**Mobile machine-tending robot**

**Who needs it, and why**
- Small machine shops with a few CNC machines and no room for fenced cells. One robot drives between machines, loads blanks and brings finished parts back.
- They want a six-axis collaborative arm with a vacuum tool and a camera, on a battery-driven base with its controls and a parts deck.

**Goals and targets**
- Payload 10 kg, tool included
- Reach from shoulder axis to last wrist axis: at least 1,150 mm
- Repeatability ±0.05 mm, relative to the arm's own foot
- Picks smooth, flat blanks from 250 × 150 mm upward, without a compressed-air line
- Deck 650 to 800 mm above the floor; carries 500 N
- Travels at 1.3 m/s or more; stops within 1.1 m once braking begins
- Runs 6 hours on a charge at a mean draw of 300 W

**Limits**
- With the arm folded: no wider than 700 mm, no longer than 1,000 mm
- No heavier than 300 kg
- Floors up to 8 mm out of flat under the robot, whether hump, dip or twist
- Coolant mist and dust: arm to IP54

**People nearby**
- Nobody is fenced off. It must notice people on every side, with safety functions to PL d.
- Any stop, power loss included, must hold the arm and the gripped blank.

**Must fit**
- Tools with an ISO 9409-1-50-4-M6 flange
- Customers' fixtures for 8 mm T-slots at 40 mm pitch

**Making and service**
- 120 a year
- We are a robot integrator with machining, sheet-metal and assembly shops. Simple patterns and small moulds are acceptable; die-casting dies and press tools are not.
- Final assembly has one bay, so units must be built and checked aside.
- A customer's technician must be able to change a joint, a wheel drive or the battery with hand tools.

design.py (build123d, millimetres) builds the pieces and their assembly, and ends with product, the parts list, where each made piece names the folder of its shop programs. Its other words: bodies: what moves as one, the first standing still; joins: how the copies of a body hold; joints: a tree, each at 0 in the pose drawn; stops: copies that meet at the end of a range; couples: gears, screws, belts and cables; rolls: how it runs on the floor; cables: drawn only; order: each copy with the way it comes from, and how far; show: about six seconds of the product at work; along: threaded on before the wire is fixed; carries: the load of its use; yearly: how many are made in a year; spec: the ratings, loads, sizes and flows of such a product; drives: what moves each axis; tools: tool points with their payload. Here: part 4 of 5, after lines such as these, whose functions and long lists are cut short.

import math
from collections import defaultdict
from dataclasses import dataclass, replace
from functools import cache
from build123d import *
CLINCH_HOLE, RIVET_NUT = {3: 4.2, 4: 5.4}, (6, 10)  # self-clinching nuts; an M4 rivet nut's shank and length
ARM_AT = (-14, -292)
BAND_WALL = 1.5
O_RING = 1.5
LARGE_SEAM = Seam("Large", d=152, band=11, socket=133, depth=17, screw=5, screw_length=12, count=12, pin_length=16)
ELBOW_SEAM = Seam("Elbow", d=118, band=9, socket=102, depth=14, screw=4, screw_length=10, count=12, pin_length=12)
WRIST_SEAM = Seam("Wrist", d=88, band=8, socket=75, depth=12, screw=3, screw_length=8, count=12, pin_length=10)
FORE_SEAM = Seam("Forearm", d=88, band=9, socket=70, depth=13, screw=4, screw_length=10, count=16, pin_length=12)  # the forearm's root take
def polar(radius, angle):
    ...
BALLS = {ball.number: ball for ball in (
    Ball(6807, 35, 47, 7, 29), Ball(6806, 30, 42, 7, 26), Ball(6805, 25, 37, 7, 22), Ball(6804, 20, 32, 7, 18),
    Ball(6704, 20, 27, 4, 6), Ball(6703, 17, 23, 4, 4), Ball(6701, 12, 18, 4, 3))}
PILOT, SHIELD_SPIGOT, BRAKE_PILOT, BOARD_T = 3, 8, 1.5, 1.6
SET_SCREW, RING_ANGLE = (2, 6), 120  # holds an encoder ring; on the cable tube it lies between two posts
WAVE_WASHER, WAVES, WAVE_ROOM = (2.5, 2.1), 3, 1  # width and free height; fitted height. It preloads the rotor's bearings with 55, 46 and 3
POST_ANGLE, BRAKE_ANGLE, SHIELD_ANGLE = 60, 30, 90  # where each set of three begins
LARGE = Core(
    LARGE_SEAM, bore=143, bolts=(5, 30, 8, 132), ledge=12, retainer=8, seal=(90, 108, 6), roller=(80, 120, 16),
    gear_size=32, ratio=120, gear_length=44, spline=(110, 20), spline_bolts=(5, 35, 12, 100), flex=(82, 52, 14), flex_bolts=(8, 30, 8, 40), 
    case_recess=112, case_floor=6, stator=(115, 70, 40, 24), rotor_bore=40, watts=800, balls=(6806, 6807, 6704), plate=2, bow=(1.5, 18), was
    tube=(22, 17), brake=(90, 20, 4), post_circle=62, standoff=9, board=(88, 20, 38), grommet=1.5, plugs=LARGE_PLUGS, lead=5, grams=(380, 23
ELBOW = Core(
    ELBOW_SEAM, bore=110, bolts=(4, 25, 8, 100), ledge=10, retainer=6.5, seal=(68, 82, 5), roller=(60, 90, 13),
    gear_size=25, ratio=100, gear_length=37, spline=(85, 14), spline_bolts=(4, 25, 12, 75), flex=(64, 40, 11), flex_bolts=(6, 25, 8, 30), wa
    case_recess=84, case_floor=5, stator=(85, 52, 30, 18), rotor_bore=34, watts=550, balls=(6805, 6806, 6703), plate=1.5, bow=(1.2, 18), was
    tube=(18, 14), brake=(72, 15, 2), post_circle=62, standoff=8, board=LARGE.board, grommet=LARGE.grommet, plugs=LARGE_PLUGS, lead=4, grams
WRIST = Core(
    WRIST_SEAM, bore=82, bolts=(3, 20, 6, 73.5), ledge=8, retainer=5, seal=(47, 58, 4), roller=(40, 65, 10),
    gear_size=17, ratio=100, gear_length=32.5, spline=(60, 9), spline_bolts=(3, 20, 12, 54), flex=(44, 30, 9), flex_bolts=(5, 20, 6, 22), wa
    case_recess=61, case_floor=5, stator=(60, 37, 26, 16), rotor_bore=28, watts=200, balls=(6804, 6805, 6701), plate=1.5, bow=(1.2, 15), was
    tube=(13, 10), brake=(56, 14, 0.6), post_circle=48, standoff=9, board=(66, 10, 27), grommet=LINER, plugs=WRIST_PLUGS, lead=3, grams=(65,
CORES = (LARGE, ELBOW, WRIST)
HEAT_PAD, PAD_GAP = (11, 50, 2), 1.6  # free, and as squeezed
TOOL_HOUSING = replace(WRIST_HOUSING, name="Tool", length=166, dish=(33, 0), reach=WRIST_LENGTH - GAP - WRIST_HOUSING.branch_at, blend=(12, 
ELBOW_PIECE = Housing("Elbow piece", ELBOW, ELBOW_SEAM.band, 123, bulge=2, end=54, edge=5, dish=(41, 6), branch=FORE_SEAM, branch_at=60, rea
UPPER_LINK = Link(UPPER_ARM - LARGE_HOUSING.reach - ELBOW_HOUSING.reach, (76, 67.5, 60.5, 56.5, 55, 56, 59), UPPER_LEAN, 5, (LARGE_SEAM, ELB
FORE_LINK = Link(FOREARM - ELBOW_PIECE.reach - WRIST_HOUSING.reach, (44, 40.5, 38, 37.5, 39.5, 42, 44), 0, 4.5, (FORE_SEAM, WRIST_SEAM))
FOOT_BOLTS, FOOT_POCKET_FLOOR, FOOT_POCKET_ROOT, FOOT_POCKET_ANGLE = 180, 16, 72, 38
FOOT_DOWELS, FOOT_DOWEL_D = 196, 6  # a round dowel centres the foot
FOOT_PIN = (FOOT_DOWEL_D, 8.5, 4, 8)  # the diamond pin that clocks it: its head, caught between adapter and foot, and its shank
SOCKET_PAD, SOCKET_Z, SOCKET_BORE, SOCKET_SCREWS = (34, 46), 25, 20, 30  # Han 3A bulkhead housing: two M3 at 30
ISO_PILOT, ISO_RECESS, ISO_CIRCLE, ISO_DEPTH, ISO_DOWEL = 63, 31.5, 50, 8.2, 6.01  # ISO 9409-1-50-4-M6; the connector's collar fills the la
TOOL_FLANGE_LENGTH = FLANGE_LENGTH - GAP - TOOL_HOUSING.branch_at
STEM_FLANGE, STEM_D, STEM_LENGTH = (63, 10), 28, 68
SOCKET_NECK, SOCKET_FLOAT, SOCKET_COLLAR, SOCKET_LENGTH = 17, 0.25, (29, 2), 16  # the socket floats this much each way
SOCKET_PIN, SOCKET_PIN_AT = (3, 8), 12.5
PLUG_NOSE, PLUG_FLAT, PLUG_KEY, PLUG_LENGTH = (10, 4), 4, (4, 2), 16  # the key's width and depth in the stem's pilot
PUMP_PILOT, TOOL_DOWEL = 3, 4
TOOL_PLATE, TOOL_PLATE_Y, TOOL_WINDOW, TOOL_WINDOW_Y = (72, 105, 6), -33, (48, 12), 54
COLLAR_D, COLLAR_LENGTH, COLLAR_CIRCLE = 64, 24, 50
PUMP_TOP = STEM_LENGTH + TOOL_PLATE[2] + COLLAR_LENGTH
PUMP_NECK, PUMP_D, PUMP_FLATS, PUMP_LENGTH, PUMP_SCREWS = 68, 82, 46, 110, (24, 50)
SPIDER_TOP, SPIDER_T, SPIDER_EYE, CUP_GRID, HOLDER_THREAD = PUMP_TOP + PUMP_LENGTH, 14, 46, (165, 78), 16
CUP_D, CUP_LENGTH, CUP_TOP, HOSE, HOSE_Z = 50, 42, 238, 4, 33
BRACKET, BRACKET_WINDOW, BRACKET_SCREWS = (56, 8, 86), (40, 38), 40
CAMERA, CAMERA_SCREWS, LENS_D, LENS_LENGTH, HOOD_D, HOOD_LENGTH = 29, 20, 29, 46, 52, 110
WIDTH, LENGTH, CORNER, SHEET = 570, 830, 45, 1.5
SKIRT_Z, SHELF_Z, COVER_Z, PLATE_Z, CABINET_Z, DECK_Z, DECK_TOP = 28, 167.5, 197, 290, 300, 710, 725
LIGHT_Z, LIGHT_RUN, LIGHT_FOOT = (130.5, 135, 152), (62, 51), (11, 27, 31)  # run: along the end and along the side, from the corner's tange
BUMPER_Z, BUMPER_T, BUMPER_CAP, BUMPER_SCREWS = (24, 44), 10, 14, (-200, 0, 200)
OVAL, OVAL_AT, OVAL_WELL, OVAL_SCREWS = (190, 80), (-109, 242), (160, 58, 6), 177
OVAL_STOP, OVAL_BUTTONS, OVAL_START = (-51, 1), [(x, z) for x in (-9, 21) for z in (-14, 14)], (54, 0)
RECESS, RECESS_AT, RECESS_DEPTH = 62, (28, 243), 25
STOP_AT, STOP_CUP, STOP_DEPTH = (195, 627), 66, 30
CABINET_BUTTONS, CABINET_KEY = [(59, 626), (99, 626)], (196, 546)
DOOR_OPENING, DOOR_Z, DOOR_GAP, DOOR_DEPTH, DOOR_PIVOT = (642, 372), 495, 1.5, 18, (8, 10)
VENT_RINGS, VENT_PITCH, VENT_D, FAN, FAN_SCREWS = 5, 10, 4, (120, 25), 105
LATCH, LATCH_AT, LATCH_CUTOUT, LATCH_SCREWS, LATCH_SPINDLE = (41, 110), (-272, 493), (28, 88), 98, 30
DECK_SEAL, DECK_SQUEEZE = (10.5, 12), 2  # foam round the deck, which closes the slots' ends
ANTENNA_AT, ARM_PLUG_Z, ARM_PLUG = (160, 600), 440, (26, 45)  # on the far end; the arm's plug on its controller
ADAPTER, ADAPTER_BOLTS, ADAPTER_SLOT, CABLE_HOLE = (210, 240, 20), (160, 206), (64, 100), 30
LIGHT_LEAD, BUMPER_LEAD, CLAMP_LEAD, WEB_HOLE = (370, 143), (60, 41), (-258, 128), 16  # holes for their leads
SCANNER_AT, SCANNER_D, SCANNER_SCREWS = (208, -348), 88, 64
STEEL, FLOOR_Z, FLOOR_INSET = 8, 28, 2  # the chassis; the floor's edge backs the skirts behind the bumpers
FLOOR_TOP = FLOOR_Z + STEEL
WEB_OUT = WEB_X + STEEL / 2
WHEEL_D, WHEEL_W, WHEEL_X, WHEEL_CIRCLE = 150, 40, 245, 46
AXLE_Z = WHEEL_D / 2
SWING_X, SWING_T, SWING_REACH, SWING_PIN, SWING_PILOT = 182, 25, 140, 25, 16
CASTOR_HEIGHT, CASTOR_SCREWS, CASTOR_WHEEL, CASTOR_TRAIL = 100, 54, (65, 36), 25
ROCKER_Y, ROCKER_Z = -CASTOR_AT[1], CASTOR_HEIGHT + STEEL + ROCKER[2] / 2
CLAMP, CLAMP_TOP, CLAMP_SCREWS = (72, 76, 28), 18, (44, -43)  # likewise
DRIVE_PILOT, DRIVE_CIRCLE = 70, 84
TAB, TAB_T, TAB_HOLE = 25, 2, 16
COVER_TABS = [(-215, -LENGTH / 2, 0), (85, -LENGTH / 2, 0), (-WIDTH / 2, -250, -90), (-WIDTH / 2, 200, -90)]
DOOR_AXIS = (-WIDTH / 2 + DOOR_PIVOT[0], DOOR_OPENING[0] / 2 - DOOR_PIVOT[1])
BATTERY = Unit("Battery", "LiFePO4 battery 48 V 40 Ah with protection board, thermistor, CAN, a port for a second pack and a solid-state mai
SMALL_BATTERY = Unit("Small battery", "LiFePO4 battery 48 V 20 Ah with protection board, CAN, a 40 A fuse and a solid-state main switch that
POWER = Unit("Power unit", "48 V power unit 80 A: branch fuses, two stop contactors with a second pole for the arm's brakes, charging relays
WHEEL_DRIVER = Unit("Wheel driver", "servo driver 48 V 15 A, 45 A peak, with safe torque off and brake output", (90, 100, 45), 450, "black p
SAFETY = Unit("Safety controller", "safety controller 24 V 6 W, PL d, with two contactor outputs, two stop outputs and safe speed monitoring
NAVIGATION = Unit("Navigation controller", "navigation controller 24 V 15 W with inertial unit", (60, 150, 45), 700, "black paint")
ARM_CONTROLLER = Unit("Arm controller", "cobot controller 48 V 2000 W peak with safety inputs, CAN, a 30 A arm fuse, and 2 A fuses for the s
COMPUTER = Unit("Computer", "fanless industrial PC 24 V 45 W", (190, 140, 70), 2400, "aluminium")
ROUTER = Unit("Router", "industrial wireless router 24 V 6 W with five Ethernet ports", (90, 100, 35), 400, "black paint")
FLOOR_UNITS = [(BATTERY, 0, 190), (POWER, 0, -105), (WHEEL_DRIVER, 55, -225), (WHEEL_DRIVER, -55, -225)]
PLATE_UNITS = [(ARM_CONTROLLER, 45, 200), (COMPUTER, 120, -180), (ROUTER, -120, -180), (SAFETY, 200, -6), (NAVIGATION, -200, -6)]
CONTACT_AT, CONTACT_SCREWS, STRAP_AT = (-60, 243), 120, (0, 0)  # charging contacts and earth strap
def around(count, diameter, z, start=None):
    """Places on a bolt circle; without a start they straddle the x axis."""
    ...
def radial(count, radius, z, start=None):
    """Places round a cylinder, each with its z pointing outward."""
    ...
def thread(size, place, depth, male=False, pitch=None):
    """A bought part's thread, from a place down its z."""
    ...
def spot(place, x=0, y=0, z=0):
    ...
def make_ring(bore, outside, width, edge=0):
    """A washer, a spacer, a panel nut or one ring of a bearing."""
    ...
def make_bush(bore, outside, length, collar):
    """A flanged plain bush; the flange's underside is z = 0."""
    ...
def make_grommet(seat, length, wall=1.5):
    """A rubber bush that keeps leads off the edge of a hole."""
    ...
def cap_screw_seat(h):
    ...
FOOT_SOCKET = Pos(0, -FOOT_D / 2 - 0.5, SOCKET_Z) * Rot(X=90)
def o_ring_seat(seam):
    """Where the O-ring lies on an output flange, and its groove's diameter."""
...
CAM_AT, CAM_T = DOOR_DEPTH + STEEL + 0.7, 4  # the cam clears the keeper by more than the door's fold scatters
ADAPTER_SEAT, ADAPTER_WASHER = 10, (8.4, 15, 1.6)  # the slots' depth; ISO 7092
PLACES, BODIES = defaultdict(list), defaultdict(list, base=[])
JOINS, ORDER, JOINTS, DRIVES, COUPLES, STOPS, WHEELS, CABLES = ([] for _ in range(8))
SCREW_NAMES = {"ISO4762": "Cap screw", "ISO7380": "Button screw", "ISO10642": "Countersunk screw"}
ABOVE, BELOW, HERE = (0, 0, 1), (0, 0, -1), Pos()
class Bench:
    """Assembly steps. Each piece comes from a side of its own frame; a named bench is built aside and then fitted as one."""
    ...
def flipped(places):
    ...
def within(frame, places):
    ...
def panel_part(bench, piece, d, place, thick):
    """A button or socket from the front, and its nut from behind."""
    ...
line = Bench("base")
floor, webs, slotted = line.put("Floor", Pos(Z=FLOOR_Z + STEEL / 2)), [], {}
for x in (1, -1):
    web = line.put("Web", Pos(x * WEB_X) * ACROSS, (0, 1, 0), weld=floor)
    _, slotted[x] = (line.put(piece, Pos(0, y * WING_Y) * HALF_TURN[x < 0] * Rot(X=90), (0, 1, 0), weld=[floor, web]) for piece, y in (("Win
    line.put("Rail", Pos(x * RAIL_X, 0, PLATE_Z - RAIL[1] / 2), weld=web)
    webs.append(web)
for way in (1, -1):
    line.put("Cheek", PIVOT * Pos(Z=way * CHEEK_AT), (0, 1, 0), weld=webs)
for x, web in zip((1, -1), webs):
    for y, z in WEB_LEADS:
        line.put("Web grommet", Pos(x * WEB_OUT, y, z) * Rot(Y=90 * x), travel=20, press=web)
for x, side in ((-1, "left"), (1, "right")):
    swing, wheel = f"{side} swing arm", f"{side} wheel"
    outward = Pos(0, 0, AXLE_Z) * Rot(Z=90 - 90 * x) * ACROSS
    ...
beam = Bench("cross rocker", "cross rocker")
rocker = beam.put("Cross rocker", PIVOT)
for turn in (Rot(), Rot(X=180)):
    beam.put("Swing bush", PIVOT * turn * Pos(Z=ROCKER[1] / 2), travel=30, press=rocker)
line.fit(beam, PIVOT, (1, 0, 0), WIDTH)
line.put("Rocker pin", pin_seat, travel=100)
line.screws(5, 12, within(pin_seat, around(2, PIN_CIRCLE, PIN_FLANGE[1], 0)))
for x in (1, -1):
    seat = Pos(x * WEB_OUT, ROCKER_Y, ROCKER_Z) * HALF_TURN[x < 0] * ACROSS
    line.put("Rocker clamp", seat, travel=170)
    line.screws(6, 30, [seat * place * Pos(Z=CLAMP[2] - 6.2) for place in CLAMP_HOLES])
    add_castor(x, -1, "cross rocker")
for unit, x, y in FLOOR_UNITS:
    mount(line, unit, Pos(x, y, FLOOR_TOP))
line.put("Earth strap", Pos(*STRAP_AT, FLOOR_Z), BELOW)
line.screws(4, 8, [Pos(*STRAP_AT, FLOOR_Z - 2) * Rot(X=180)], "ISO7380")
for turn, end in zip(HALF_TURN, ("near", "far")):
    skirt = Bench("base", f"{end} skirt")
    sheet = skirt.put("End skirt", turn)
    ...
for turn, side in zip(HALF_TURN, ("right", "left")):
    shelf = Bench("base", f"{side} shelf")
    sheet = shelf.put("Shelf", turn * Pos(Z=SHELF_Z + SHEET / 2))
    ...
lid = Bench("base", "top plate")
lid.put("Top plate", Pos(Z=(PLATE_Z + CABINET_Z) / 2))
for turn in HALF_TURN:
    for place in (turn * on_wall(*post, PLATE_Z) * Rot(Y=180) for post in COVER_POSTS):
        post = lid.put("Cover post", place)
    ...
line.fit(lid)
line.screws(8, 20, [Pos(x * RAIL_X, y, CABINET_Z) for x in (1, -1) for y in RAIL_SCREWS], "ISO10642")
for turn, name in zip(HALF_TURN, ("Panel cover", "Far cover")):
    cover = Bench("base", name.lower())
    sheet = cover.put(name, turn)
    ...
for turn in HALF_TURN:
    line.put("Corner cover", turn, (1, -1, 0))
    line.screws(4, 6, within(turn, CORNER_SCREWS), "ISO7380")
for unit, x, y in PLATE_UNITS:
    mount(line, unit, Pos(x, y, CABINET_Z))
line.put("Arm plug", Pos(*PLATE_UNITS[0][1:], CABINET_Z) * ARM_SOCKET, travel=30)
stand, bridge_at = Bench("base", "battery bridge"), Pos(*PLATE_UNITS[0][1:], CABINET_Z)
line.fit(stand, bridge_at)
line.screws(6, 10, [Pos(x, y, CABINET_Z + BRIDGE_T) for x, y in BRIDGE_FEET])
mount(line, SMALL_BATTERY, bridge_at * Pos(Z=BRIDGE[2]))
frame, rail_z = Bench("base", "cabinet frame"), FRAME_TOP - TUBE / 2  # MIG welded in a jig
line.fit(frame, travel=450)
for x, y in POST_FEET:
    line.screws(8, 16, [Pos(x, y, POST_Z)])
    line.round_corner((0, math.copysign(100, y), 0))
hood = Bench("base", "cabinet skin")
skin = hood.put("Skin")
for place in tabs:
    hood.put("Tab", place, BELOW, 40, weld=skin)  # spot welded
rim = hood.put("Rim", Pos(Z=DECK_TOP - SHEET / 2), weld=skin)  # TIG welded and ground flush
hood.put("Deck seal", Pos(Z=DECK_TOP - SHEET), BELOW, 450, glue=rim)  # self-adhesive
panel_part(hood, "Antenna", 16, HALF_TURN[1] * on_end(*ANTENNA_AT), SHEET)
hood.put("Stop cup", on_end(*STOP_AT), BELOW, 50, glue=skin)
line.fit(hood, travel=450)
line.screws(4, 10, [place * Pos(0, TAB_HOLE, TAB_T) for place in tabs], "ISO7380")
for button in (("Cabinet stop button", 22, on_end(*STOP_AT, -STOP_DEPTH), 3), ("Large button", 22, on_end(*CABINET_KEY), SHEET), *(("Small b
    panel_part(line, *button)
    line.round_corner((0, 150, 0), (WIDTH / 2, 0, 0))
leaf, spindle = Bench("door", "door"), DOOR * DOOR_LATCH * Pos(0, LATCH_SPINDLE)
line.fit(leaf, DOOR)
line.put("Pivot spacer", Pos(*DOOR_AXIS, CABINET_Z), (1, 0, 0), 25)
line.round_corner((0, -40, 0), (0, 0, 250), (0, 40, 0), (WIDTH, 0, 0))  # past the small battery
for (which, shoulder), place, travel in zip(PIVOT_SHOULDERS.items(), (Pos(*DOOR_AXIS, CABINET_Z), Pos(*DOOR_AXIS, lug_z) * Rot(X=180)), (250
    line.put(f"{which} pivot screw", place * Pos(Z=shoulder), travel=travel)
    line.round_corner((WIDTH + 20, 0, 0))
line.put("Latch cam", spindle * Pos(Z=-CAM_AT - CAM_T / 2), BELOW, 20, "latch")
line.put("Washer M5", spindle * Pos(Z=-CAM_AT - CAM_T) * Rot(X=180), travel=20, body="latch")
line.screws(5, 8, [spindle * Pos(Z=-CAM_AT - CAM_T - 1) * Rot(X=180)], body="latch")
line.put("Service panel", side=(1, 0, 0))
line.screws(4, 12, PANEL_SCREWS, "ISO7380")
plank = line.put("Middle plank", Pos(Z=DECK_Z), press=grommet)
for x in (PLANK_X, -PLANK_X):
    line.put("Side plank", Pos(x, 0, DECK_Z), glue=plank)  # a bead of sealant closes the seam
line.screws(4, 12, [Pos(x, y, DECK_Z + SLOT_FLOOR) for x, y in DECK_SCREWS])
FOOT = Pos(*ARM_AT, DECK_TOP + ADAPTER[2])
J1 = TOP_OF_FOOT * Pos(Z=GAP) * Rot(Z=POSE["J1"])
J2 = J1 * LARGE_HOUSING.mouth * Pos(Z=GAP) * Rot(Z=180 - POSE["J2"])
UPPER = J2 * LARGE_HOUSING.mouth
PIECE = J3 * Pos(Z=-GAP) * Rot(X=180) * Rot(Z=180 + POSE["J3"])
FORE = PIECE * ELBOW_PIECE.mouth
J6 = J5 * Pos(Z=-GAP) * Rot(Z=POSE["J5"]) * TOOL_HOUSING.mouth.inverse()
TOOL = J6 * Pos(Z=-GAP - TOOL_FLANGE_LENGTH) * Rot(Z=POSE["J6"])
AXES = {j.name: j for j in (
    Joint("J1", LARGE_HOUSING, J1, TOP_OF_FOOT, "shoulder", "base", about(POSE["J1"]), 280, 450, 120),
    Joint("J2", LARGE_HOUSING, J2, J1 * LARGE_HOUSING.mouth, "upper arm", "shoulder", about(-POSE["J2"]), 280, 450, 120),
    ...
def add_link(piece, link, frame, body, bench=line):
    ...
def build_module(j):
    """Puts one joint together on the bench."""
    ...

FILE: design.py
def close_seam(seam, mouth, body, band=None, bench=line):
    bench.screws(seam.screw, seam.screw_length, within(mouth, radial(seam.count, seam.seat, -seam.band / 2)), body=body)
    bench.stretch(band or f"{seam.name} band", mouth * Pos(Z=-seam.band), body)


def add_modules(*names):
    """A joint goes on by its flange or by its branch, whichever faces the foot."""
    for j in map(AXES.get, names):
        if j.carried:
            line.fit(build_module(j), j.frame)
            close_seam(j.housing.core.seam, j.socket, j.output)
        else:
            line.fit(build_module(j), j.frame * j.housing.mouth, BELOW)
            close_seam(j.housing.branch, j.frame * j.housing.mouth, j.body)


adapter = line.put("Adapter plate", FOOT)
seats = [Pos(x, y, DECK_TOP + ADAPTER[2] - ADAPTER_SEAT) for x, y in ARM_BOLTS]
line.put_all("Washer M8", seats, travel=30)
line.screws(8, 35, [seat * Pos(Z=ADAPTER_WASHER[2]) for seat in seats])
line.put("Dowel 6x16", FOOT * Pos(FOOT_DOWELS / 2, 0, -8), press=adapter)
line.put("Foot diamond pin", FOOT * Pos(-FOOT_DOWELS / 2), press=adapter)
line.put("Foot", FOOT)
line.screws(8, 20, within(FOOT, around(4, FOOT_BOLTS, FOOT_POCKET_FLOOR - 8.2)))
line.put("Arm connector", FOOT * FOOT_SOCKET)
line.screws(3, 8, [FOOT * FOOT_SOCKET * Pos(0, y * SOCKET_SCREWS / 2, 3) for y in (1, -1)])

add_modules("J1", "J2")
add_link("Upper arm", UPPER_LINK, UPPER, "upper arm")
add_modules("J3")
forearm = Bench("forearm", "forearm")
elbow = forearm.put("Elbow piece", PIECE)
add_link("Forearm", FORE_LINK, FORE, "forearm", forearm)
line.fit(forearm, PIECE)
close_seam(ELBOW_SEAM, AXES["J3"].socket, "forearm")
add_modules("J4", "J5", "J6")
wrist_end = Bench("tool", "tool flange")
flange = wrist_end.put("Tool flange", TOOL)
wrist_end.put("Dowel {}x{}".format(*SOCKET_PIN), TOOL * Pos(SOCKET_PIN_AT, 0, ISO_DEPTH - SOCKET_COLLAR[1] + 0.2), BELOW, 20, press=flange)
panel_part(wrist_end, "Tool socket", 16, TOOL * Pos(Z=ISO_DEPTH) * Rot(X=180), SOCKET_SHOULDER)
line.fit(wrist_end, TOOL, BELOW)
close_seam(WRIST_SEAM, AXES["J6"].socket, "tool", "Flange band")

line.put("Elbow end cap", PIECE, body="forearm", glue=elbow)
for j in AXES.values():
    h = j.housing
    cap = line.put(f"{h.name} cap", j.frame, travel=80, body=j.body)
    line.screws(3, 12 if h is TOOL_HOUSING else 10, within(j.frame, around(3, h.core.post_circle, cap_screw_seat(h), POST_ANGLE)), "ISO10642", j.body)
    line.put("Keypad" if h is TOOL_HOUSING else f"{h.name} inlay", j.frame * Pos(Z=h.dish_floor), travel=20, body=j.body, glue=cap)  # on peelable tape

# ---------------------------------------------------------------- tool
PLATE, PUMP, SPIDER = (TOOL * Pos(Z=-z) for z in (STEM_LENGTH, PUMP_TOP, SPIDER_TOP))
HANGER = PLATE * Pos(0, BRACKET_Y, -TOOL_PLATE[2])
EYE = HANGER * Pos(0, (BRACKET[1] + CAMERA) / 2, CAMERA_Z)
# The stem goes on first; the head is built on the bench and slid onto it. The tool also comes off whole, by a hex key on the flange's four screws.
root = Bench("tool", "stem")
stem = root.put("Stem", TOOL)
root.put("Dowel 6x12", TOOL * Pos(0, ISO_CIRCLE / 2, -6), press=stem)
root.put("Tool plug", TOOL * Pos(Z=STEM_PILOT), glue=stem)
line.fit(root, TOOL, BELOW)
line.screws(6, 12, flipped(within(TOOL, around(4, ISO_CIRCLE, 6.2 - STEM_FLANGE[1]))), body="tool")
head = Bench("tool", "tool head")
head.put("Tool plate", PLATE)
head.put("Camera bracket", HANGER, BELOW)
head.screws(4, 10, [PLATE * Pos(x * BRACKET_SCREWS / 2, BRACKET_Y, -4.2) for x in (1, -1)])
sight = Bench("tool", "camera")
sight.put("Camera", EYE)
lens = sight.put("Lens", EYE * Pos(Z=-CAMERA / 2), BELOW)
sight.put("Lens hood", EYE * Pos(Z=-CAMERA / 2 - LENS_LENGTH), BELOW, press=lens)
head.fit(sight, EYE, (0, 1, 0))
head.screws(3, 12, [EYE * place * Pos(Z=BRACKET[1]) for place in CAMERA_FEET])
COLLAR = PLATE * Pos(Z=-TOOL_PLATE[2])
collar = head.put("Collar", COLLAR, BELOW)
head.put(f"Dowel {TOOL_DOWEL}x35", PLATE * Pos(0, COLLAR_CIRCLE / 2, -36), BELOW, 50, press=collar)
head.put("Vacuum generator", PUMP, BELOW)
head.screws(4, 35, within(PLATE, around(4, COLLAR_CIRCLE, -4.2)))
head.put("Cup frame", SPIDER, BELOW)
head.screws(4, 16, [PUMP * place * Pos(Z=SPIDER_T - 4.2) for place in PUMP_FEET])
HOLDERS = [Pos(x, y) * Rot(Z=math.degrees(math.atan2(y / 2, x))) for x, y in CUPS]
for (x, y), place in zip(CUPS, HOLDERS):
    holder = head.put("Cup holder", SPIDER * place, travel=50)
    head.put("Holder nut", SPIDER * Pos(x, y, -SPIDER_T), BELOW)
    head.put("Suction cup", TOOL * Pos(x, y, -CUP_TOP), BELOW, press=holder)
line.fit(head, TOOL, BELOW, 60)
line.screws(5, 25, within(COLLAR, cross_screws(COLLAR_D / 2 - 0.5, 0)), "ISO10642", "tool")

# ================================================================ cables and hoses
# Rails. The panel's large button is wired straight to the 48 V battery, whose own board switches the pack on and off; its CAN and thermistor readings go to the
#   navigation controller. The small battery hangs on its second port by one hybrid cable, is switched with it, and joins only while the two differ by less than 0.5 V.
#   Battery -> 80 A fuse -> power unit. Through both stop contactors: 48 V 45 A peak to the arm controller, 48 V 15 A (45 A peak) to
#   each wheel driver, and by their second poles the brake rail, 24 V 2 A, which alone feeds the arm's six brake coils. Never cut by them: 24 V 10 A from the
#   converter to the safety and navigation controllers, scanners, computer, router, rocker clamps, wheel drivers' logic and arm controller's logic.
#   The charging socket and the docking contacts bring 54 V 20 A to the power unit, and are dead until a charger answers.
# Stop. Both scanners -> safety controller -> a two-channel stop line each to the navigation and the arm controller: the drives slow down on a ramp and hold
#   still under power (category 2), and the safety controller watches the wheels' encoders. Both stop buttons (two break contacts each) and both safety edges
#   -> safety controller: the same ramp, and then it drops the contactors and the wheel drivers' safe torque off (category 1), after 0.5 s if parked and 1.5 s
#   if driving. Either contactor takes the motors' and the brakes' supply away together, whatever a joint's board does; their mirror contacts are read back.
#   Each board also shuts its brake at standstill, and reads the coil's low side back, so a stuck switch is found before the next start.
#   The brakes slip at 480, 200 and 60 N m, of which the gears see less than their peak.
#   The standby 24 V keeps the joints' processors and encoders, the keypad, the vacuum generator and the camera alive through every stop.
# Freeing by hand. With the contactors open, the cabinet's two small buttons, wired in series and held together, put the standby 24 V on the brake rail;
#   the joint chosen on the keypad then opens its brake in pulses. A small button of the panel releases the wheels' brakes likewise.
# Limits of travel. The drive wheels bear 985 N, and at a friction of 0.6 can brake with 2.0 m/s2. The ramp is 1.2 m/s2: 1.25 s and 0.94 m from 1.5 m/s.
#   The scanners' protective field is switched with the speed, and is then 1.5 m long. The base drives only with the arm folded over the deck and the rocker free.
# Limits of the arm. It moves only with the rocker locked. On this base its controller holds J1 to 40 N m (the braked treads bear 63), and to the speed that this
#   stops in 0.5 s: 35 degrees a second when stretched out and loaded. It holds J2 to 340 N m, which keeps the floor's reaction 25 inside the tipping line, and
#   to 30 degrees a second above 45 degrees of elevation (50 below), at which a brake that falls in unannounced lifts the far wheels by less than 1.
#   While the cups hold a blank, it keeps them facing down.
# Wheels. Each motor, its brake and its encoder -> its wheel driver, by one hybrid cable; CAN from the navigation controller, which also works the rocker clamps.
# Arm. One keyed plug on the arm controller feeds a 48 V pair and a bus cable, which go from joint to joint. To J3 the pair is 2.5 mm2 in PTFE behind the
#   controller's 30 A slow fuse (42 A peak); its ring lugs lie on each other on 50 A terminals, M4 for plus and M3 for minus, so the current for the next joint
#   passes no board. J3's board feeds the wrists through a 12 A fuse and 0.75 mm2, in ferrules under 17.5 A terminals. No plug for these currents passes the
#   centre tubes; all other leads have keyed plugs. The bus has five cores: CAN, the standby 24 V (1.3 A of 2), the brake rail (1 A of 2), and the tool's 0 V,
#   which passes the boards without touching their ground and meets the 48 V return only in the arm controller. Its plugs are flat, and their leads leave
#   sideways: 11.4 x 2 and 3 A on the large boards. A wrist's inlet (1.5 pitch, 3 A) and its fused outlet (1.2 pitch, 2.5 A) are of two series, so their leads
#   can't be swapped; the outlet's plug is 7.9 x 1.6, and passes end on through the wrists' 8.4 bushes.
#   Each board drives its own motor (J1 and J2 27 A peak and J3 18 A, on 50 A terminals; wrists 7 A) and its brake (0.4 A to open, one after another, then
#   0.1 A in pulses), reads each phase's current across a four-terminal shunt, derates by a thermistor at the bridge and one in the motor, and feeds and reads
#   its encoder head (3.3 V), which counts the output's turns without power too.
#   J6 also reads the keypad, and passes the bus through a 2 A resettable fuse to the flange's socket -> vacuum generator -> camera.
#   The foot's connector is a service port of the arm controller.
# Others. Small panel buttons and light strips -> navigation controller. Cabinet buttons and fan -> arm controller. Ethernet joins the computer, router and
#   controllers, and brings each scanner's measured data to the router, for the navigation controller's map; a coaxial lead joins the router to its antenna.
# A pair, or a motor's three cores, are drawn as one cable, which ends at its terminal or plug; the ties that relieve each lead are left out
BEND = 3.1  # radius, in diameters
TRUNK, WRIST_PAIR, BUS, SMALL_LEAD = 5, 3, 3, 2  # the 48 V pair to J3, and after it; the bus cable; brake, encoder and keypad leads
FINE_LEAD, FINE_PLUG = 1.5, 6.3  # the motor thermistor's two cores; the height of their plug
DROP_ANGLE = 37


def cable(d, corners, finish="black rubber"):
    """Straight runs between corners (body, point), which are rounded. At a corner without a body it hangs free."""
    points = [Vector(point) for _, point in corners]
    ways = [(b - a).normalized() for a, b in zip(points, points[1:])]
    stations = []
    for (body, _), point, before, after in zip(corners, points, ways[:1] + ways, ways + ways[-1:]):
        short = BEND * d * math.tan(math.radians(before.get_angle(after)) / 2)
        for at, way in ((point - before * short, before), (point + after * short, after)):
            if body and not (stations and (at - stations[-1][1]).length < 1):
                stations.append((body, at, way))
    CABLES.append({"d": d, "finish": finish, "through": [[body, [round(v, 2) for v in at], [round(v, 4) for v in way]] for body, at, way in stations]})


def run(body, *points, frame=HERE):
    return [(body, spot(frame, *point)) for point in points]


def leave_board(c, port, x, y):
    """From a terminal or plug across the board, to where the lead turns down."""
    return [(*port.ahead(length), c.board_top + port.height) for length in (0, port.straight)] + [(x, y, c.board_top + port.peak)]


def over_flat(c, port, d, x):
    return [*leave_board(c, port, x, port.y), (x, port.y, c.board_top + port.peak - 1.7 * BEND * d)]


def motor_drop(c):
    return over_flat(c, c.plugs.motor, c.lead, max(c.lead_circle / 2, c.board[2] + c.lead + 1.5))


def motor_way(j):
    """Over the board's flat, along the brake and through the rear shield to the windings."""
    c = j.housing.core
    x = c.lead_circle / 2
    return run(j.body, *motor_drop(c), (x, 0, c.brake_at + 4), (x, 0, c.stator_at + c.stator[2]), frame=j.frame)


def thermistor_way(j):
    """From its plug over the board's flat, and on to the windings in the sleeve of the motor's lead."""
    c = j.housing.core
    drop, top = motor_drop(c), c.board_top + FINE_PLUG
    plug, peak = c.plugs.thermistor, top + BEND * FINE_LEAD
    return run(j.body, (*plug, top), (*plug, peak), (drop[-1][0], (c.lead + FINE_LEAD) / 2, peak), frame=j.frame) + motor_way(j)[len(drop) - 1:]


def rim_drop(c, side, d):
    """Where a lead of the side branch leaves a large board: behind a post, well away from the motor's bare terminals."""
    return polar(c.cup_d / 2 + 0.8 * d, side * DROP_ANGLE)


def branch_way(j, side, d):
    """Off the board, down beside the motor and out by the branch: the 48 V pair (side 1) or the bus."""
    h, c = j.housing, j.housing.core
    port, near, gap = (c.plugs.power if side > 0 else c.plugs.bus)[0], side * 0.75 * c.lead, c.cup_d / 2 + 0.8 * d
    if c.plugs.lugs:
        drop = rim_drop(c, side, d)
        return run(j.body, *leave_board(c, port, *drop), (*drop, h.branch_at), (gap + 15, near, h.branch_at), frame=j.frame)
    over = over_flat(c, port, d, c.board[2] + d + 1.5)
    return run(j.body, *over, (gap, port.y, c.brake_at + BRAKE_PILOT), (gap, near, h.branch_at), (h.reach, near, h.branch_at), frame=j.frame)


def tube_way(j, side, d):
    """From the board through its grommet into the centre tube, where the two cables twist."""
    c = j.housing.core
    port = c.plugs.outlet if c is ELBOW and side > 0 else (c.plugs.power if side > 0 else c.plugs.bus)[1]
    y = math.copysign(d / 2 + 0.1, port.y)
    return run(j.body, *leave_board(c, port, 0, y), (0, y, c.head_at), frame=j.frame)


def through_link(body, frame, link, side):
    return run(body, (link.lean / 2 + side * 12, 0, link.length / 2), frame=frame)


def face(unit, x, y, way):
    """The y of a unit's end."""
    return y + way * unit.size[1] / 2


CONTROLLER_Y, COMPUTER_Y, ROUTER_Y = face(*PLATE_UNITS[0], -1), face(*PLATE_UNITS[1], 1), face(*PLATE_UNITS[2], 1)
ONE, TWO, THREE, FOUR, FIVE, SIX = AXES.values()
PLUG_Y = CONTROLLER_Y - ARM_PLUG[1]
for side, finish, thick, thin in ((1, "red rubber", TRUNK, WRIST_PAIR), (-1, "yellow rubber", BUS, BUS)):  # the 48 V pair, then the bus
    riser, height, near = spot(J1, 0, side * 0.75 * thick), ARM_PLUG_Z + 4 * side, side * 0.75 * thin
    twist = run("upper arm", (0, side * 0.75 * thick, LARGE.head_at - 20), (side * 0.75 * thick, 0, LARGE.gear_end), frame=J2)[::-1]
    for d, corners in (
        (thick, run("base", (riser[0], PLUG_Y, height), (*riser[:2], height), riser) + tube_way(ONE, side, thick)[::-1]),
        (thick, branch_way(ONE, side, thick) + twist + tube_way(TWO, side, thick)[::-1]),
        (thick, branch_way(TWO, side, thick) + through_link("upper arm", UPPER, UPPER_LINK, side) + branch_way(THREE, side, thick)[::-1]),
        (thin, tube_way(THREE, side, thin) + run("forearm", (0, near, 0), (0, near, ELBOW_PIECE.branch_at), (ELBOW_PIECE.reach, near, ELBOW_PIECE.branch_at), frame=PIECE)
         + through_link("forearm", FORE, FORE_LINK, side) + branch_way(FOUR, side, thin)[::-1]),
        (thin, tube_way(FOUR, side, thin) + branch_way(FIVE, side, thin)[::-1]),
        (thin, tube_way(FIVE, side, thin) + branch_way(SIX, side, thin)[::-1]),
    ):
        cable(d, corners, finish)
cable(BUS, tube_way(SIX, -1, BUS) + run("tool", (0, 0, TOOL_FLANGE_LENGTH), (0, 0, ISO_DEPTH + SOCKET_LENGTH), frame=TOOL), "yellow rubber")
cable(BUS, run("tool", (0, 0, STEM_PILOT - PLUG_LENGTH), (0, 0, PUMP_PILOT - PUMP_TOP), frame=TOOL))
for j in AXES.values():
    c = j.housing.core
    cable(c.lead, motor_way(j), "orange rubber")
    cable(FINE_LEAD, thermistor_way(j), "white rubber")
    port, middle = c.plugs.brake, c.brake_at + c.brake[1] / 2
    out = polar(max(c.brake[0] / 2 + 1 + BEND * SMALL_LEAD, math.hypot(port.x, port.y) + 2 * BEND * SMALL_LEAD), port.heading)
    cable(SMALL_LEAD, run(j.body, *leave_board(c, port, *out), (*out, middle), (*polar(c.brake[0] / 2, port.heading), middle), frame=j.frame))
    plug, angle = c.plugs.encoder
    cable(SMALL_LEAD, run(j.body, (plug, 0, c.head_at + BOARD_T), (plug, 0, c.board_at), frame=j.frame * Rot(Z=angle)), "grey rubber")  # the head's pin header
plug, angle = WRIST.plugs.keypad
cable(SMALL_LEAD, run("wrist 2", (0, 0, TOOL_HOUSING.dish_floor), (0, 0, TOOL_HOUSING.dish_floor - 9), (plug, 0, WRIST.board_top + 16), (plug, 0, WRIST.board_top + 6), frame=J6 * Rot(Z=angle)))

lead_z, eye_y = -TOOL_PLATE[2] - COLLAR_LENGTH - 9, BRACKET_Y + (BRACKET[1] + CAMERA) / 2
cable(3, run("tool", (0, PUMP_NECK / 2 + 0.5, lead_z), (0, eye_y, lead_z), (0, eye_y, CAMERA - BRACKET[2] - TOOL_PLATE[2]), frame=PLATE))
for (x, y), place in zip(CUPS, HOLDERS):  # vacuum hoses
    cable(HOSE, run("tool", spot(place, -5, 0, HOSE_Z), spot(place, -9, 0, HOSE_Z), (0.68 * x, 0.8 * y, 46), (0.47 * x, 0.55 * y, 12), (math.copysign(PUMP_FLATS / 2, x), 0.5 * y, 10), frame=SPIDER))

BATTERY_Y, POWER_Y, POWER_TOP, DRIVER_TOP = face(*FLOOR_UNITS[0], -1), face(*FLOOR_UNITS[1], -1), FLOOR_TOP + POWER.size[2], FLOOR_TOP + WHEEL_DRIVER.size[2]
DRIVER_Y = FLOOR_UNITS[2][2]
(_, UNIT_X, UNIT_Y), UNIT_TOP, END = PLATE_UNITS[3], CABINET_Z + SAFETY.size[2], LENGTH / 2


def to_controller(way, y, z, x=78):
    """Up through the top plate's window, to the safety controller (way 1) or the navigation controller."""
    return [(way * x, y, z), (way * x, y, UNIT_TOP - 15), (way * (UNIT_X - SAFETY.size[0] / 2), y, UNIT_TOP - 15)]


for x, finish, swing in ((1, "red rubber", "right swing arm"), (-1, "black rubber", "left swing arm")):
    cable(8, run("base", (20 * x, BATTERY_Y, 200), (20 * x, -90, 200), (20 * x, -90, POWER_TOP)), finish)  # battery, plus and minus
    cable(6, run("base", (55 * x, POWER_Y, 110), (55 * x, DRIVER_Y + 30, 110), (55 * x, DRIVER_Y + 30, DRIVER_TOP)))  # wheel driver's supply
    cable(7, run("base", (85 * x, DRIVER_Y, DRIVER_TOP), (85 * x, DRIVER_Y, 185), (85 * x, -90, 185)) + run(None, (85 * x, 0, 185)) + run(swing, (85 * x, 0, AXLE_Z + 30)), "orange rubber")
    cable(6, run("base", (70 * x, -80, POWER_TOP), (70 * x, -80, 228), *to_controller(x, 15, 228, 70)))  # 24 V to the two controllers, and the contactors' coils
    cable(4, run("base", (35 * x, DRIVER_Y - 10, DRIVER_TOP), (35 * x, DRIVER_Y - 10, 165), (78 * x, -160, 215), *to_controller(x, -15, 215)), "grey rubber")  # safe torque off and encoders; CAN
    strip_x, strip_y, lane = x * (CORNER_AT[0] - min(LIGHT_RUN) + 8), END - SHEET - 4, 4 * x - 100
    for y, turn, low, z, riser in ((-1, -180, 88, 203 + 4 * x, -4 - 4 * x), (1, 324, LIGHT_LEAD[1], 254 + 4 * x, 42 + 4 * x)):  # the near lights' leads pass under the cheeks
        level = [(*at, LIGHT_LEAD[1]) for at in ((strip_x, y * strip_y), (strip_x, y * LIGHT_LEAD[0]), (lane, y * LIGHT_LEAD[0]))]
        cable(3, run("base", *level, *[(lane, y * LIGHT_LEAD[0], low)] * (y < 0), (lane, turn, low), (lane, turn, z), (-86, y * 100, z), *to_controller(-1, riser, z, 86)))
    clamp_x, (y, low), z = x * (WEB_OUT + CLAMP[2] / 2), CLAMP_LEAD, 186 + 3 * x
    level = [(clamp_x, ROCKER_Y + CLAMP[0] / 2, low), (clamp_x, y, low), (96 * x, y, low)]
    cable(3, run("base", *level, (96 * x, y, z), (-57 + 4 * x, -190, z), *to_controller(-1, 14 * x - 7, z, 57 - 4 * x)), "grey rubber")  # rocker clamp
scanner_x, stop_x, stop_z = SCANNER_AT[0] - 45, OVAL_AT[0] + OVAL_STOP[0], OVAL_AT[1] + OVAL_STOP[1]
start_x, start_z, antenna_x, ROUTER_TOP = OVAL_AT[0] + OVAL_START[0], OVAL_AT[1] + OVAL_START[1], -ANTENNA_AT[0], CABINET_Z + ROUTER.size[2]
for d, points in (
    (10, [(0, -125, POWER_TOP), (0, -125, 255), (0, 0, 255), (0, 0, 400), (0, CONTROLLER_Y, 400)]),  # arm controller's supply
    (4, [(-14, -110, POWER_TOP), (-14, -110, 175), (-10, -60, 230), (-12, -14, 265), (-12, -14, 380), (-12, CONTROLLER_Y, 380)]),  # brake rail
    (5, [(45, -85, POWER_TOP), (45, -85, 200), (45, -40, 260), (45, -40, 335), (45, COMPUTER_Y, 335)]),  # computer's supply
    (4, [(-45, -85, POWER_TOP), (-45, -85, 200), (-45, -40, 260), (-45, -40, 318), (-90, -90, 318), (-90, ROUTER_Y, 318)]),  # router's supply
    (8, [(RECESS_AT[0], RECESS_DEPTH + SOCKET_BODY - END, RECESS_AT[1]), (RECESS_AT[0], -135, RECESS_AT[1]), (RECESS_AT[0], -135, POWER_TOP)]),  # charging socket
    (8, [(-CONTACT_AT[0], END, CONTACT_AT[1]), (-CONTACT_AT[0], -100, CONTACT_AT[1]), (-CONTACT_AT[0], -100, POWER_TOP)]),  # docking contacts
    (4, [(25, DRIVER_Y - 35, DRIVER_TOP), (25, DRIVER_Y - 35, 105), (-25, DRIVER_Y - 35, 105), (-25, DRIVER_Y - 35, DRIVER_TOP)]),  # safe torque off and CAN from driver to driver
    (3, [(start_x, OVAL_WELL[2] + BUTTON_BODY - END, start_z), (start_x, -360, start_z), (-32, -300, 222), (-32, BATTERY_Y, 222)]),  # on and off
    (3, [(-86, BATTERY_Y, 215), *to_controller(-1, 26, 215, 86)]),  # the battery's CAN
    (9, [(45, BATTERY_Y, 170), (45, 25, 170), (45, 25, 560), (45, face(SMALL_BATTERY, *PLATE_UNITS[0][1:], -1), 560)]),  # from battery to battery
    (5, [(UNIT_X, face(SAFETY, 0, UNIT_Y, 1), 325), (UNIT_X, CONTROLLER_Y, 325)]),  # arm controller's stop inputs
    (4, [(way * (UNIT_X - SAFETY.size[0] / 2), -72, 326) for way in (1, -1)]),  # navigation controller's stop inputs
    (3, [(antenna_x, END - PANEL_THREAD, ANTENNA_AT[1]), (antenna_x, 300, ANTENNA_AT[1]), (-145, -200, 420), (-145, -200, ROUTER_TOP)]),  # antenna
    (5, [(-UNIT_X, -50, UNIT_TOP), (-UNIT_X, -50, 380), (-120, -160, 380), (-120, -160, ROUTER_TOP)]),  # Ethernet
    (5, [(PLATE_UNITS[1][1] - COMPUTER.size[0] / 2, -180, 320), (PLATE_UNITS[2][1] + ROUTER.size[0] / 2, -180, 320)]),
    (5, [(150, COMPUTER_Y, 340), (150, CONTROLLER_Y, 340)]),
    (5, [(scanner_x, SCANNER_AT[1], 250), (78, SCANNER_AT[1], 250), *to_controller(1, -30, 250)]),  # scanners
    (5, [(-scanner_x, -SCANNER_AT[1], 262), (78, -SCANNER_AT[1], 262), *to_controller(1, 45, 262)]),
    (5, [(scanner_x, SCANNER_AT[1] + 10, 235), (69, SCANNER_AT[1] + 10, 235), (69, -52, 235), (69, -52, 385), (-100, -200, 385), (-100, -200, ROUTER_TOP)]),  # their Ethernet
    (5, [(-scanner_x, -SCANNER_AT[1], 276), (-30, -SCANNER_AT[1], 276), (-30, 55, 276), (-30, 55, 370), (-100, -165, 370), (-100, -165, ROUTER_TOP)]),
    (3, [(BUMPER_LEAD[0], -END, BUMPER_LEAD[1]), (BUMPER_LEAD[0], -283, BUMPER_LEAD[1]), (BUMPER_LEAD[0], -283, 170), (78, -245, 200), *to_controller(1, 0, 200)]),  # safety edges
    (3, [(-BUMPER_LEAD[0], END, BUMPER_LEAD[1]), (-BUMPER_LEAD[0], 345, BUMPER_LEAD[1]), (-60, 324, 120), (-60, 324, 252), (78, 100, 252), *to_controller(1, 30, 252)]),
    (4, [(stop_x, STOP_WELL + STOP_BODY - END, stop_z), (stop_x, -342, stop_z), (-120, -342, 272), (78, -342, 272), *to_controller(1, -45, 272)]),  # stop buttons
    (4, [(STOP_AT[0], STOP_DEPTH + STOP_BODY - END, STOP_AT[1]), (STOP_AT[0], -315, STOP_AT[1]), (UNIT_X, -40, 420), (UNIT_X, -40, UNIT_TOP)]),
    (4, [spot(FOOT * FOOT_SOCKET), (ARM_AT[0] + 9, ARM_AT[1], spot(FOOT * FOOT_SOCKET)[2]), (ARM_AT[0] + 9, ARM_AT[1], ARM_PLUG_Z), (ARM_AT[0] + 6, PLUG_Y, ARM_PLUG_Z)]),  # service port
):
    cable(d, run("base", *points))
for k, (dx, dz) in enumerate(OVAL_BUTTONS):
    x, z = OVAL_AT[0] + dx, OVAL_AT[1] + dz
    lane = 0.4 * x - 56
    cable(3, run("base", (x, OVAL_WELL[2] + BUTTON_BODY - END, z), (x, -370, z), (lane, -345, z - 5), (lane, -120, z - 5), *to_controller(-1, 7 * k - 48, z - 5)), "grey rubber")
for x, z in (*CABINET_BUTTONS, CABINET_KEY):
    cable(3, run("base", (x, BUTTON_BODY - END, z), (x, -350, z), (x - 30, 40, 460), (x - 30, CONTROLLER_Y, 460)), "grey rubber")
fan_x, hinge_y = 15 - WIDTH / 2, DOOR_AXIS[1] - 14  # the fan's lead twists beside the door's axis
cable(3, run("door", (fan_x, FAN[0] / 2, 545), (fan_x, hinge_y, 545), (fan_x, hinge_y, 530)) + run(None, (fan_x + 30, hinge_y - 20, 450))
      + run("base", (fan_x + 15, hinge_y, 375), (fan_x + 15, hinge_y, 350), (-180, 280, 350), (PLATE_UNITS[0][1] - ARM_CONTROLLER.size[0] / 2, 280, 350)))
stay_z = DOOR_Z - FAN_SCREWS / 2  # the door's wire stay, from under a nut of the fan to under a screw of the panel cover
cable(2, run("door", (SHEET + FAN[1] + 8 - WIDTH / 2, FAN_SCREWS / 2, stay_z)) + run(None, (-215, FAN_SCREWS / 2, stay_z), (-190, 110, 330), (-215, COVER_TABS[-1][1], 320))
      + run("base", (SHEET + TAB_HOLE + 4 - WIDTH / 2, COVER_TABS[-1][1], CABINET_Z + 2)), "stainless steel")


# ================================================================ the pieces
PIECES = {}
GREY, LIGHT_GREY, WHITE, BLUE = "#a4a5a7 paint", "#d6d6d6 paint", "#f2f2f2 paint", "#0a4fb4 rubber"


def made(material, finish, *names):
    for name in names:
        PIECES[name] = {"folder": name.lower().replace(" ", "_").replace("-", "_"), "material": material, "finish": finish}


def bought(name, sold_as, grams, finish="steel", material="steel", threads=None):
    PIECES[name] = {"bought": sold_as, "grams": grams, "finish": finish, "material": material, **({"threads": threads} if threads else {})}


made("mild steel S235", "dark grey paint", "Floor", "Web", "Wing", "Slotted wing", "Cheek", "Rail")
made("mild steel S235", "light grey paint", "End rail", "Side rail", "Cross rail", "Post", "Post foot", "Deck frame", "Hinge lug", "Keeper")
made("mild steel S235", "#9a9a9a paint", "Top plate")
made("mild steel S235", "zinc steel", "Latch cam", "Castor pad")
made("steel DC01", WHITE, "End skirt", "Skirt tongue", "Side skirt", "Shelf", "Panel cover", "Far cover", "Corner cover", "Tab", "Cover post", "Skin", "Rim", "Door", "Service panel", "Battery bridge")
made("steel C45", "zinc steel", "Swing post", "Rocker pin")
made("aluminium 6061-T6", "aluminium", "Swing arm", "Cross rocker", "Adapter plate", "Tool flange", "Collar")
made("aluminium 6061-T6", "#1c1c1c paint", "Tool plate", "Camera bracket")
made("aluminium 6063-T6", "aluminium", "Middle plank", "Side plank", "Heat bar")
made("stainless steel 303", "stainless steel", "Stem")
made("aluminium A356", GREY, "Foot", "Large housing", "Upper arm", "Elbow housing")
made("aluminium A356", LIGHT_GREY, "Forearm", "Wrist housing", "Tool housing")
made("aluminium A356", WHITE, "Elbow piece")
made("PC-ABS", "#f2f2f2 plastic", "Large cap", "Elbow cap")
made("PC-ABS", "#8e8f91 plastic", "Wrist cap", "Tool cap")
made("foam", "#dcdcdc rubber", "Large gasket", "Elbow gasket")  # closed-cell EPDM
made("foam", "#8e8f91 rubber", "Wrist gasket", "Tool gasket")
made("PA12", WHITE, "Elbow end cap", "Socket recess", "Cup frame")
made("PA12", "#8e8f91 paint", "Stop cup")
made("PA12", "#1c1c1c paint", "Button panel")
made("ABS", "#f2f2f2 plastic", "Large inlay", "Elbow inlay")
made("ABS", "#8e8f91 plastic", "Wrist inlay")
made("resin", "#c8f4ff plastic", "Right light lens", "Left light lens")
made("FR4", "green", "Large driver board", "Wrist driver board")
DIAMOND_PIN = "hardened locating pin with a shoulder: diamond head {} x {}, round press-fit shank {} x {}"
bought("Foot diamond pin", DIAMOND_PIN.format(*FOOT_PIN), 2)

for c in CORES:
    size, (spline, flex, wave, roller, stator, rotor, brake) = c.name, c.grams
    made("aluminium 6061-T6", "aluminium", *(f"{size} {piece}" for piece in ("gear case", "motor cup", "rear shield", "outer retainer")))
    made("structural steel S355", "blackened steel", f"{size} cable tube")
    made("spring steel", "steel", f"{size} bearing plate")
    made("steel C45", "blackened steel", f"{size} output flange", f"{size} inner retainer", f"{size} rotor shaft")
    gear, motor = f"strain wave reducer, size {c.gear_size}, {c.ratio}:1, hollow cup type", f"frameless servo motor {c.stator[0]} mm, 48 V {c.watts} W, with a thermistor in its windings"
    main, holding = "crossed roller bearing {} x {} x {}".format(*c.roller), f"spring-applied disc brake 24 V 10 W, {c.brake[2]} N m, with a floating disc on a square hub"
    bought(f"{size} circular spline", gear, spline)
    bought(f"{size} flexspline", gear, flex, threads=[thread(c.flex_bolts[0], place, c.flex[2]) for place in flipped(around(*c.flex_bolts[2:], c.gear_at))])
    bought(f"{size} wave generator", gear, wave)
    bought(f"{size} diamond pin", DIAMOND_PIN.format(*c.pin), round(c.dowel**3 / 29, 1))
    bought(f"{size} main bearing inner ring", main, round(0.4 * roller))
    bought(f"{size} main bearing outer ring", main, round(0.6 * roller))
    bought(f"{size} stator", motor, stator, "copper")
    bought(f"{size} rotor", motor, rotor, "blackened steel")
    bought(f"{size} brake", holding, brake, "blackened steel", threads=[thread(3, place, 7) for place in around(3, c.post_circle, c.brake[1], POST_ANGLE)])
    bought(f"{size} brake disc", holding, round(brake / 35))
    bought(f"{size} brake hub", holding, round(brake / 14))
    for name, kind, bore, grams in (("motor", "incremental", c.journal, c.post_circle // 3), ("output", "absolute, with the turn counter's magnet", c.tail.bore, c.post_circle // 2)):
        outside = c.post_circle - 12
        bought(f"{size} {name} encoder ring", f"magnetic encoder ring, {kind}, bore {bore}", grams, "blackened steel", threads=[thread(SET_SCREW[0], ring_screw(outside / 2), (outside - bore) / 2)])
    bought(f"{size} read head", f"dual encoder read head 3.3 V 0.3 W, {c.post_circle + 8} mm, with Wiegand turn counter and pin header", 12, "green plastic", "FR4")
    for which, d in zip(("inner", "outer"), c.roller):
        bought(f"{size} {which} shim", f"shim ring for the {which} ring of a bearing, {d} mm, from a set of 0.16 to 0.32 in steps of 0.02", d / 120)
    bought(f"{size} wave washer", f"wave spring washer for a {c.rear.outside} bearing, {WAVES} waves, {c.washer} thick, {WAVE_WASHER[1]} high when free", 1, "blackened steel", "spring steel")
    PIECES[f"{size} wave washer"]["flexible"] = True
    bought(f"{size} cable bush", f"flanged rubber cable bush for a {c.tube[1]} hole", 1, "black rubber", "rubber EPDM")
    bought(f"{size} shaft seal", "radial shaft seal NBR {} x {} x {}".format(*c.seal), c.seal[0] // 5, "black rubber", "rubber NBR")
    PIECES[f"{size} O-ring"] = {"bought": f"ORING {o_ring_seat(c.seam)[1]:g}x{O_RING}"}
for c in (LARGE, WRIST):
    bought(f"{c.name} board grommet", f"rubber grommet for a {c.board[1]} hole in a {BOARD_T} panel", c.board[1] / 20, "black rubber", "rubber EPDM")
for ball in BALLS.values():
    for which, share in (("inner", 0.3), ("outer", 0.7)):
        name = f"Bearing {ball.number} {which} ring"
        if ball.number in (6804, 6805):
            PIECES[name] = {"bought": f"BEARING {ball.number}"}
        else:
            bought(name, f"sealed ball bearing {ball.number}-2RS, {ball.bore} x {ball.outside} x {ball.width}", round(ball.grams * share, 1))
bought("Heat pad", "soft insulating thermal gap pad {} x {} x {}, 6 W/mK, self-adhesive".format(*HEAT_PAD), 3, "#8e8f91 rubber", "silicone")

for seam in (LARGE_SEAM, ELBOW_SEAM, FORE_SEAM, WRIST_SEAM):
    bought(f"{seam.name} band", f"flat rubber ring {seam.band} x {BAND_WALL}, 4% under its seat of {seam.lip:g}", round(seam.d * seam.band / 190), BLUE, "rubber EPDM")
PIECES["Flange band"] = {**PIECES["Wrist band"], "finish": "#c4c4c4 rubber"}

for name in PLACES:
    kind, _, size = name.rpartition(" ")
    if kind in SCREW_NAMES.values():
        PIECES[name] = {"bought": f"{next(standard for standard in SCREW_NAMES if SCREW_NAMES[standard] == kind)} {size}"}
    elif kind == "Dowel":
        PIECES[name] = {"bought": f"ISO2338 {size}"}
    elif kind == "Standoff":
        length = int(size[3:])
        bought(name, f"steel hexagon standoff {size}, 5.5 across, male and female", 1 + length // 7, "zinc steel", "steel", [thread(3, HERE, 5, True), thread(3, Pos(Z=length), min(length - 0.6, 8))])

for unit in (BATTERY, SMALL_BATTERY, POWER, WHEEL_DRIVER, SAFETY, NAVIGATION, ARM_CONTROLLER, COMPUTER, ROUTER):
    bought(unit.name, unit.bought, unit.grams, unit.finish, "aluminium")
PIECES[ARM_CONTROLLER.name]["threads"] = [thread(23, ARM_SOCKET * Pos(Z=10), 10, True, 1)]
bought("Arm plug", "keyed hybrid plug M23: 2 x 48 V 45 A and 8 signal contacts", 110, "zinc steel", "zinc", [thread(23, Pos(Z=11), 11, pitch=1)])
bought("Set screw", "set screw ISO 4029 M{}x{}".format(*SET_SCREW), 0.1, "blackened steel", threads=[thread(SET_SCREW[0], Pos(Z=SET_SCREW[1]), SET_SCREW[1], True)])
for name, standard in (("Lock nut M4", "ISO10511"), ("Clinch nut M3", "CLINCH"), ("Clinch nut M4", "CLINCH")):
    PIECES[name] = {"bought": f"{standard} {name.split()[-1]}"}
bought("Rivet nut M4", "rivet nut M4 with a flush head", 1, "zinc steel", threads=[thread(4, Pos(Z=RIVET_NUT[1]), RIVET_NUT[1])])
CASTOR, DRIVE = "swivel castor 65 x 36, polyurethane, 150 kg", "AGV wheel drive: servo motor 48 V 500 W with encoder, brake and 15:1 planetary gearbox"
WHEEL, EDGE, LOCK = "drive wheel 150 x 40, polyurethane on a steel hub", "pressure-sensitive safety edge on a carrier rail, with end caps", "flush quarter-turn cabinet latch with detents"
bought("Castor top", CASTOR, 550, "zinc steel", threads=[thread(6, Pos(x * CASTOR_SCREWS / 2, y * CASTOR_SCREWS / 2), 8) for x, y in QUARTERS])
bought("Castor fork", CASTOR, 300, "zinc steel")
bought("Castor wheel", CASTOR, 300, "black plastic", "TPU")
bought("Wheel drive", DRIVE, 3900, "black paint", threads=[thread(5, place, 8) for place in around(6, DRIVE_CIRCLE, 0, 0)])
bought("Wheel drive output", DRIVE, 600, threads=[thread(6, place, 12) for place in around(6, WHEEL_CIRCLE, HUB_AT)])
bought("Wheel hub", WHEEL, 1400, "zinc steel")
bought("Wheel tread", WHEEL, 240, "#c9a514 plastic", "TPU")
bought("Swing bush", "flanged bronze plain bush 25 x 28 x 11.5", 15, "brass", "bronze")
bought("Rocker clamp", "electric bar clamp 24 V 1 A for a 40 bar, self-locking, holds 1200 N, with open and shut signals", 600, "black paint", "aluminium")
bought("Swing washer", "large washer 6.6 x 35 x 3", 22, "zinc steel")
bought("Washer M8", "hardened washer ISO 7092, {} x {} x {}".format(*ADAPTER_WASHER), 2, "zinc steel")
bought("Deck seal", "self-adhesive closed-cell EPDM foam strip {} x {}".format(*DECK_SEAL), 40, "black rubber", "foam")
bought("Washer M5", "large washer 5.3 x 15 x 1", 1, "zinc steel")
bought("Earth strap", "antistatic earth strap", 10, "black rubber", "PVC")
bought("Light strip", "flexible RGB LED strip 24 V 2 W, self-adhesive", 5, "white plastic", "silicone")
bought("Bumper", EDGE, 330, "black rubber", "aluminium", [thread(4, on_end(x, sum(BUMPER_Z) / 2) * Rot(X=180), 6.5) for x in BUMPER_SCREWS])
bought("Bumper cap", EDGE, 4, "#7d8794 plastic", "PA6")
for name, sold_as, d, grams, finish in (
    ("Base stop button", "emergency stop button 22 mm, head 30, two break contacts 24 V", 22, 45, "#c81414 plastic"),
    ("Cabinet stop button", "emergency stop button 22 mm, head 40, two break contacts 24 V", 22, 55, "#c81414 plastic"),
    ("Large button", "metal push button 22 mm, 24 V", 22, 35, "stainless steel"),
    ("Small button", "metal push button 16 mm, 24 V", 16, 18, "stainless steel"),
    ("Charging socket", "charging socket 60 V 25 A with screw cap", 22, 60, "#2a2a2a plastic"),
    ("Antenna", "low-profile panel antenna 2.4 and 5 GHz with coaxial lead", 16, 60, "white plastic"),
):
    bought(name, sold_as, grams, finish, "PA6" if "plastic" in finish else "stainless steel", [thread(d, HERE, PANEL_THREAD, True, 1)])
for d, length in ((16, 4), (22, 5)):
    bought(f"Panel nut M{d}", f"knurled panel nut M{d} x 1", d // 3, "brass", "brass", [thread(d, Pos(Z=length), length, pitch=1)])
bought("Charging contacts", "docking contact pair 60 V 25 A on an insulating block", 220, "brass", "PA6-GF30", [thread(4, Pos(x * CONTACT_SCREWS / 2) * Rot(X=180), 7.2) for x in (1, -1)])
bought("Scanner", "safety laser scanner 275 degrees, 24 V 4 W, with switched fields to 3 m and measured data on Ethernet", 750, "black plastic", "aluminium", [thread(4, Pos(x * SCANNER_SCREWS / 2, y * SCANNER_SCREWS / 2), 10) for x, y in QUARTERS])
bought("Fan", "fan 120 x 25, 24 V 3 W", 160, "black plastic", "PBT-GF30")
bought("Fan guard", "wire finger guard for a 120 fan", 35, "chrome")
bought("Latch", LOCK, 170, "#2a2a2a paint", "zinc", [thread(3, Pos(0, y * LATCH_SCREWS / 2) * Rot(X=180), 4.1) for y in (1, -1)])
bought("Latch spindle", LOCK, 25, "#2a2a2a paint", "zinc", [thread(5, Pos(Z=0.1 - CAM_AT - CAM_T) * Rot(X=180), 9)])
bought("Pivot spacer", "nylon spacer 6.2 x 10 x 10.4", 1, "white plastic", "PA6")
for which, shoulder in PIVOT_SHOULDERS.items():
    bought(f"{which} pivot screw", f"shoulder screw 6 x {shoulder}, M5", 4 + shoulder // 6, threads=[thread(5, Pos(Z=-shoulder), 7.5, True)])
bought("Arm connector", "rectangular connector Han 3A, bulkhead housing with insert, bail and lid", 70, "#c4c0b8 paint", "zinc")
bought("Keypad", "hand-guiding keypad 40 mm with ring light, 3.3 V", 8, "black plastic", "PC")
bought("Vacuum generator", "electric vacuum generator 24 V 20 W, CAN, with vacuum switch, check valve and 24 V output", 950, "#1c1c1c paint", "aluminium", [thread(4, place, 10) for place in around(4, COLLAR_CIRCLE, 0) + PUMP_FEET])
bought("Tool socket", "floating keyed panel socket with spring contacts, 4 poles, 24 V 2 A, M16 x 1", 12, "black plastic", "PA6", [thread(16, Pos(Z=-SOCKET_SHOULDER), SOCKET_LENGTH - SOCKET_SHOULDER, True, 1)])
bought("Tool plug", "keyed push-in plug, 4 poles, 24 V 2 A, with lead and M8 plug", 10, "black plastic", "PA6")
for name, seat in (("Web grommet", WEB_HOLE), ("Deck grommet", CABLE_HOLE)):
    bought(name, f"flanged rubber cable bush for a {seat} hole", seat // 10, "black rubber", "rubber EPDM")
bought("Lens hood", f"folding silicone lens hood {HOOD_D} mm, push-on", 12, "#8e8f91 rubber", "silicone")
bought("Camera", "smart camera 29 x 29, C-mount, 24 V 3 W, CAN", 70, "#1c1c1c paint", "aluminium", [*(thread(3, place, 5) for place in CAMERA_FEET), thread(25.4, Pos(Z=-CAMERA / 2) * Rot(X=180), 5, pitch=0.794)])
bought("Lens", "C-mount lens 16 mm", 75, "#2a2a2a paint", "aluminium", [thread(25.4, Pos(Z=4), 4, True, 0.794)])
bought("Cup holder", "suction cup holder M16 x 1 with a barbed nipple and a 4 mm push-in port", 40, "#4a4a4a plastic", "aluminium", [thread(HOLDER_THREAD, HERE, -NIPPLE, True, 1)])
bought("Holder nut", "knurled holder nut M16 x 1", 12, "#4a4a4a plastic", "aluminium", [thread(HOLDER_THREAD, HERE, -NIPPLE - SPIDER_T, pitch=1)])
bought("Suction cup", "bellows suction cup 50 mm, push-on", 16, BLUE, "silicone")


def copies(piece, shape):
    return [place * shape for place in PLACES[piece]]


if __name__ == "__main__":
    assembly = Compound(children=[
        *copies("Floor", make_floor()),  # Floor
        *copies("Web", make_web()),  # Web
        *copies("Wing", make_wing()),  # Wing
        *copies("Slotted wing", make_wing(slotted=True)),  # Slotted wing
        *copies("Cheek", make_cheek()),  # Cheek
        *copies("Rail", make_rail()),  # Rail
        *copies("Web grommet", make_grommet(WEB_HOLE, STEEL)),  # Web grommet
        *copies("Castor top", make_castor_top()),  # Castor top
        *copies("Castor fork", make_castor_fork()),  # Castor fork
        *copies("Castor wheel", make_castor_wheel()),  # Castor wheel
        *copies("Swing post", make_swing_post()),  # Swing post
        *copies("Swing arm", make_swing_arm()),  # Swing arm
        *copies("Swing bush", make_bush(SWING_PIN, SWING_PIN + 3.04, 11.5, 2)),  # Swing bush
        *copies("Wheel drive", make_wheel_drive()),  # Wheel drive
        *copies("Wheel drive output", make_drive_output()),  # Wheel drive output
        *copies("Wheel hub", make_wheel_hub()),  # Wheel hub
        *copies("Wheel tread", make_wheel_tread()),  # Wheel tread
        *copies("Swing washer", make_ring(6.6, 35, 3)),  # Swing washer
        *copies("Castor pad", make_castor_pad()),  # Castor pad
        *copies("Cross rocker", make_cross_rocker()),  # Cross rocker
        *copies("Rocker pin", make_rocker_pin()),  # Rocker pin
        *copies("Rocker clamp", make_rocker_clamp()),  # Rocker clamp
        *copies("Battery", make_unit(BATTERY)),  # Battery
        *copies("Power unit", make_unit(POWER)),  # Power unit
        *copies("Wheel driver", make_unit(WHEEL_DRIVER)),  # Wheel driver
        *copies("Safety controller", make_unit(SAFETY)),  # Safety controller
        *copies("Navigation controller", make_unit(NAVIGATION)),  # Navigation controller
        *copies("Earth strap", make_earth_strap()),  # Earth strap
        *copies("End skirt", make_end_skirt()),  # End skirt
        *copies("Skirt tongue", make_skirt_tongue()),  # Skirt tongue
        *copies("Right light lens", make_light_lens(1)),  # Right light lens
        *copies("Light strip", make_light_strip()),  # Light strip
        *copies("Left light lens", make_light_lens(-1)),  # Left light lens
        *copies("Bumper", make_bumper()),  # Bumper
        *copies("Bumper cap", make_bumper_cap()),  # Bumper cap
        *copies("Side skirt", make_side_skirt()),  # Side skirt
        *copies("Shelf", make_shelf()),  # Shelf
        *copies("Top plate", make_top_plate()),  # Top plate
        *copies("Cover post", make_cover_post()),  # Cover post
        *copies("Scanner", make_scanner()),  # Scanner
        *copies("Panel cover", make_long_cover(True)),  # Panel cover
        *copies("Tab", make_tab()),  # Tab
        *copies("Button panel", make_button_panel()),  # Button panel
        *copies("Base stop button", make_stop_button(30)),  # Base stop button
        *copies("Large button", make_push_button(22)),  # Large button
        *copies("Small button", make_push_button(16)),  # Small button
        *copies("Socket recess", make_socket_recess()),  # Socket recess
        *copies("Charging socket", make_charging_socket()),  # Charging socket
        *copies("Far cover", make_long_cover(False)),  # Far cover
        *copies("Charging contacts", make_charging_contacts()),  # Charging contacts
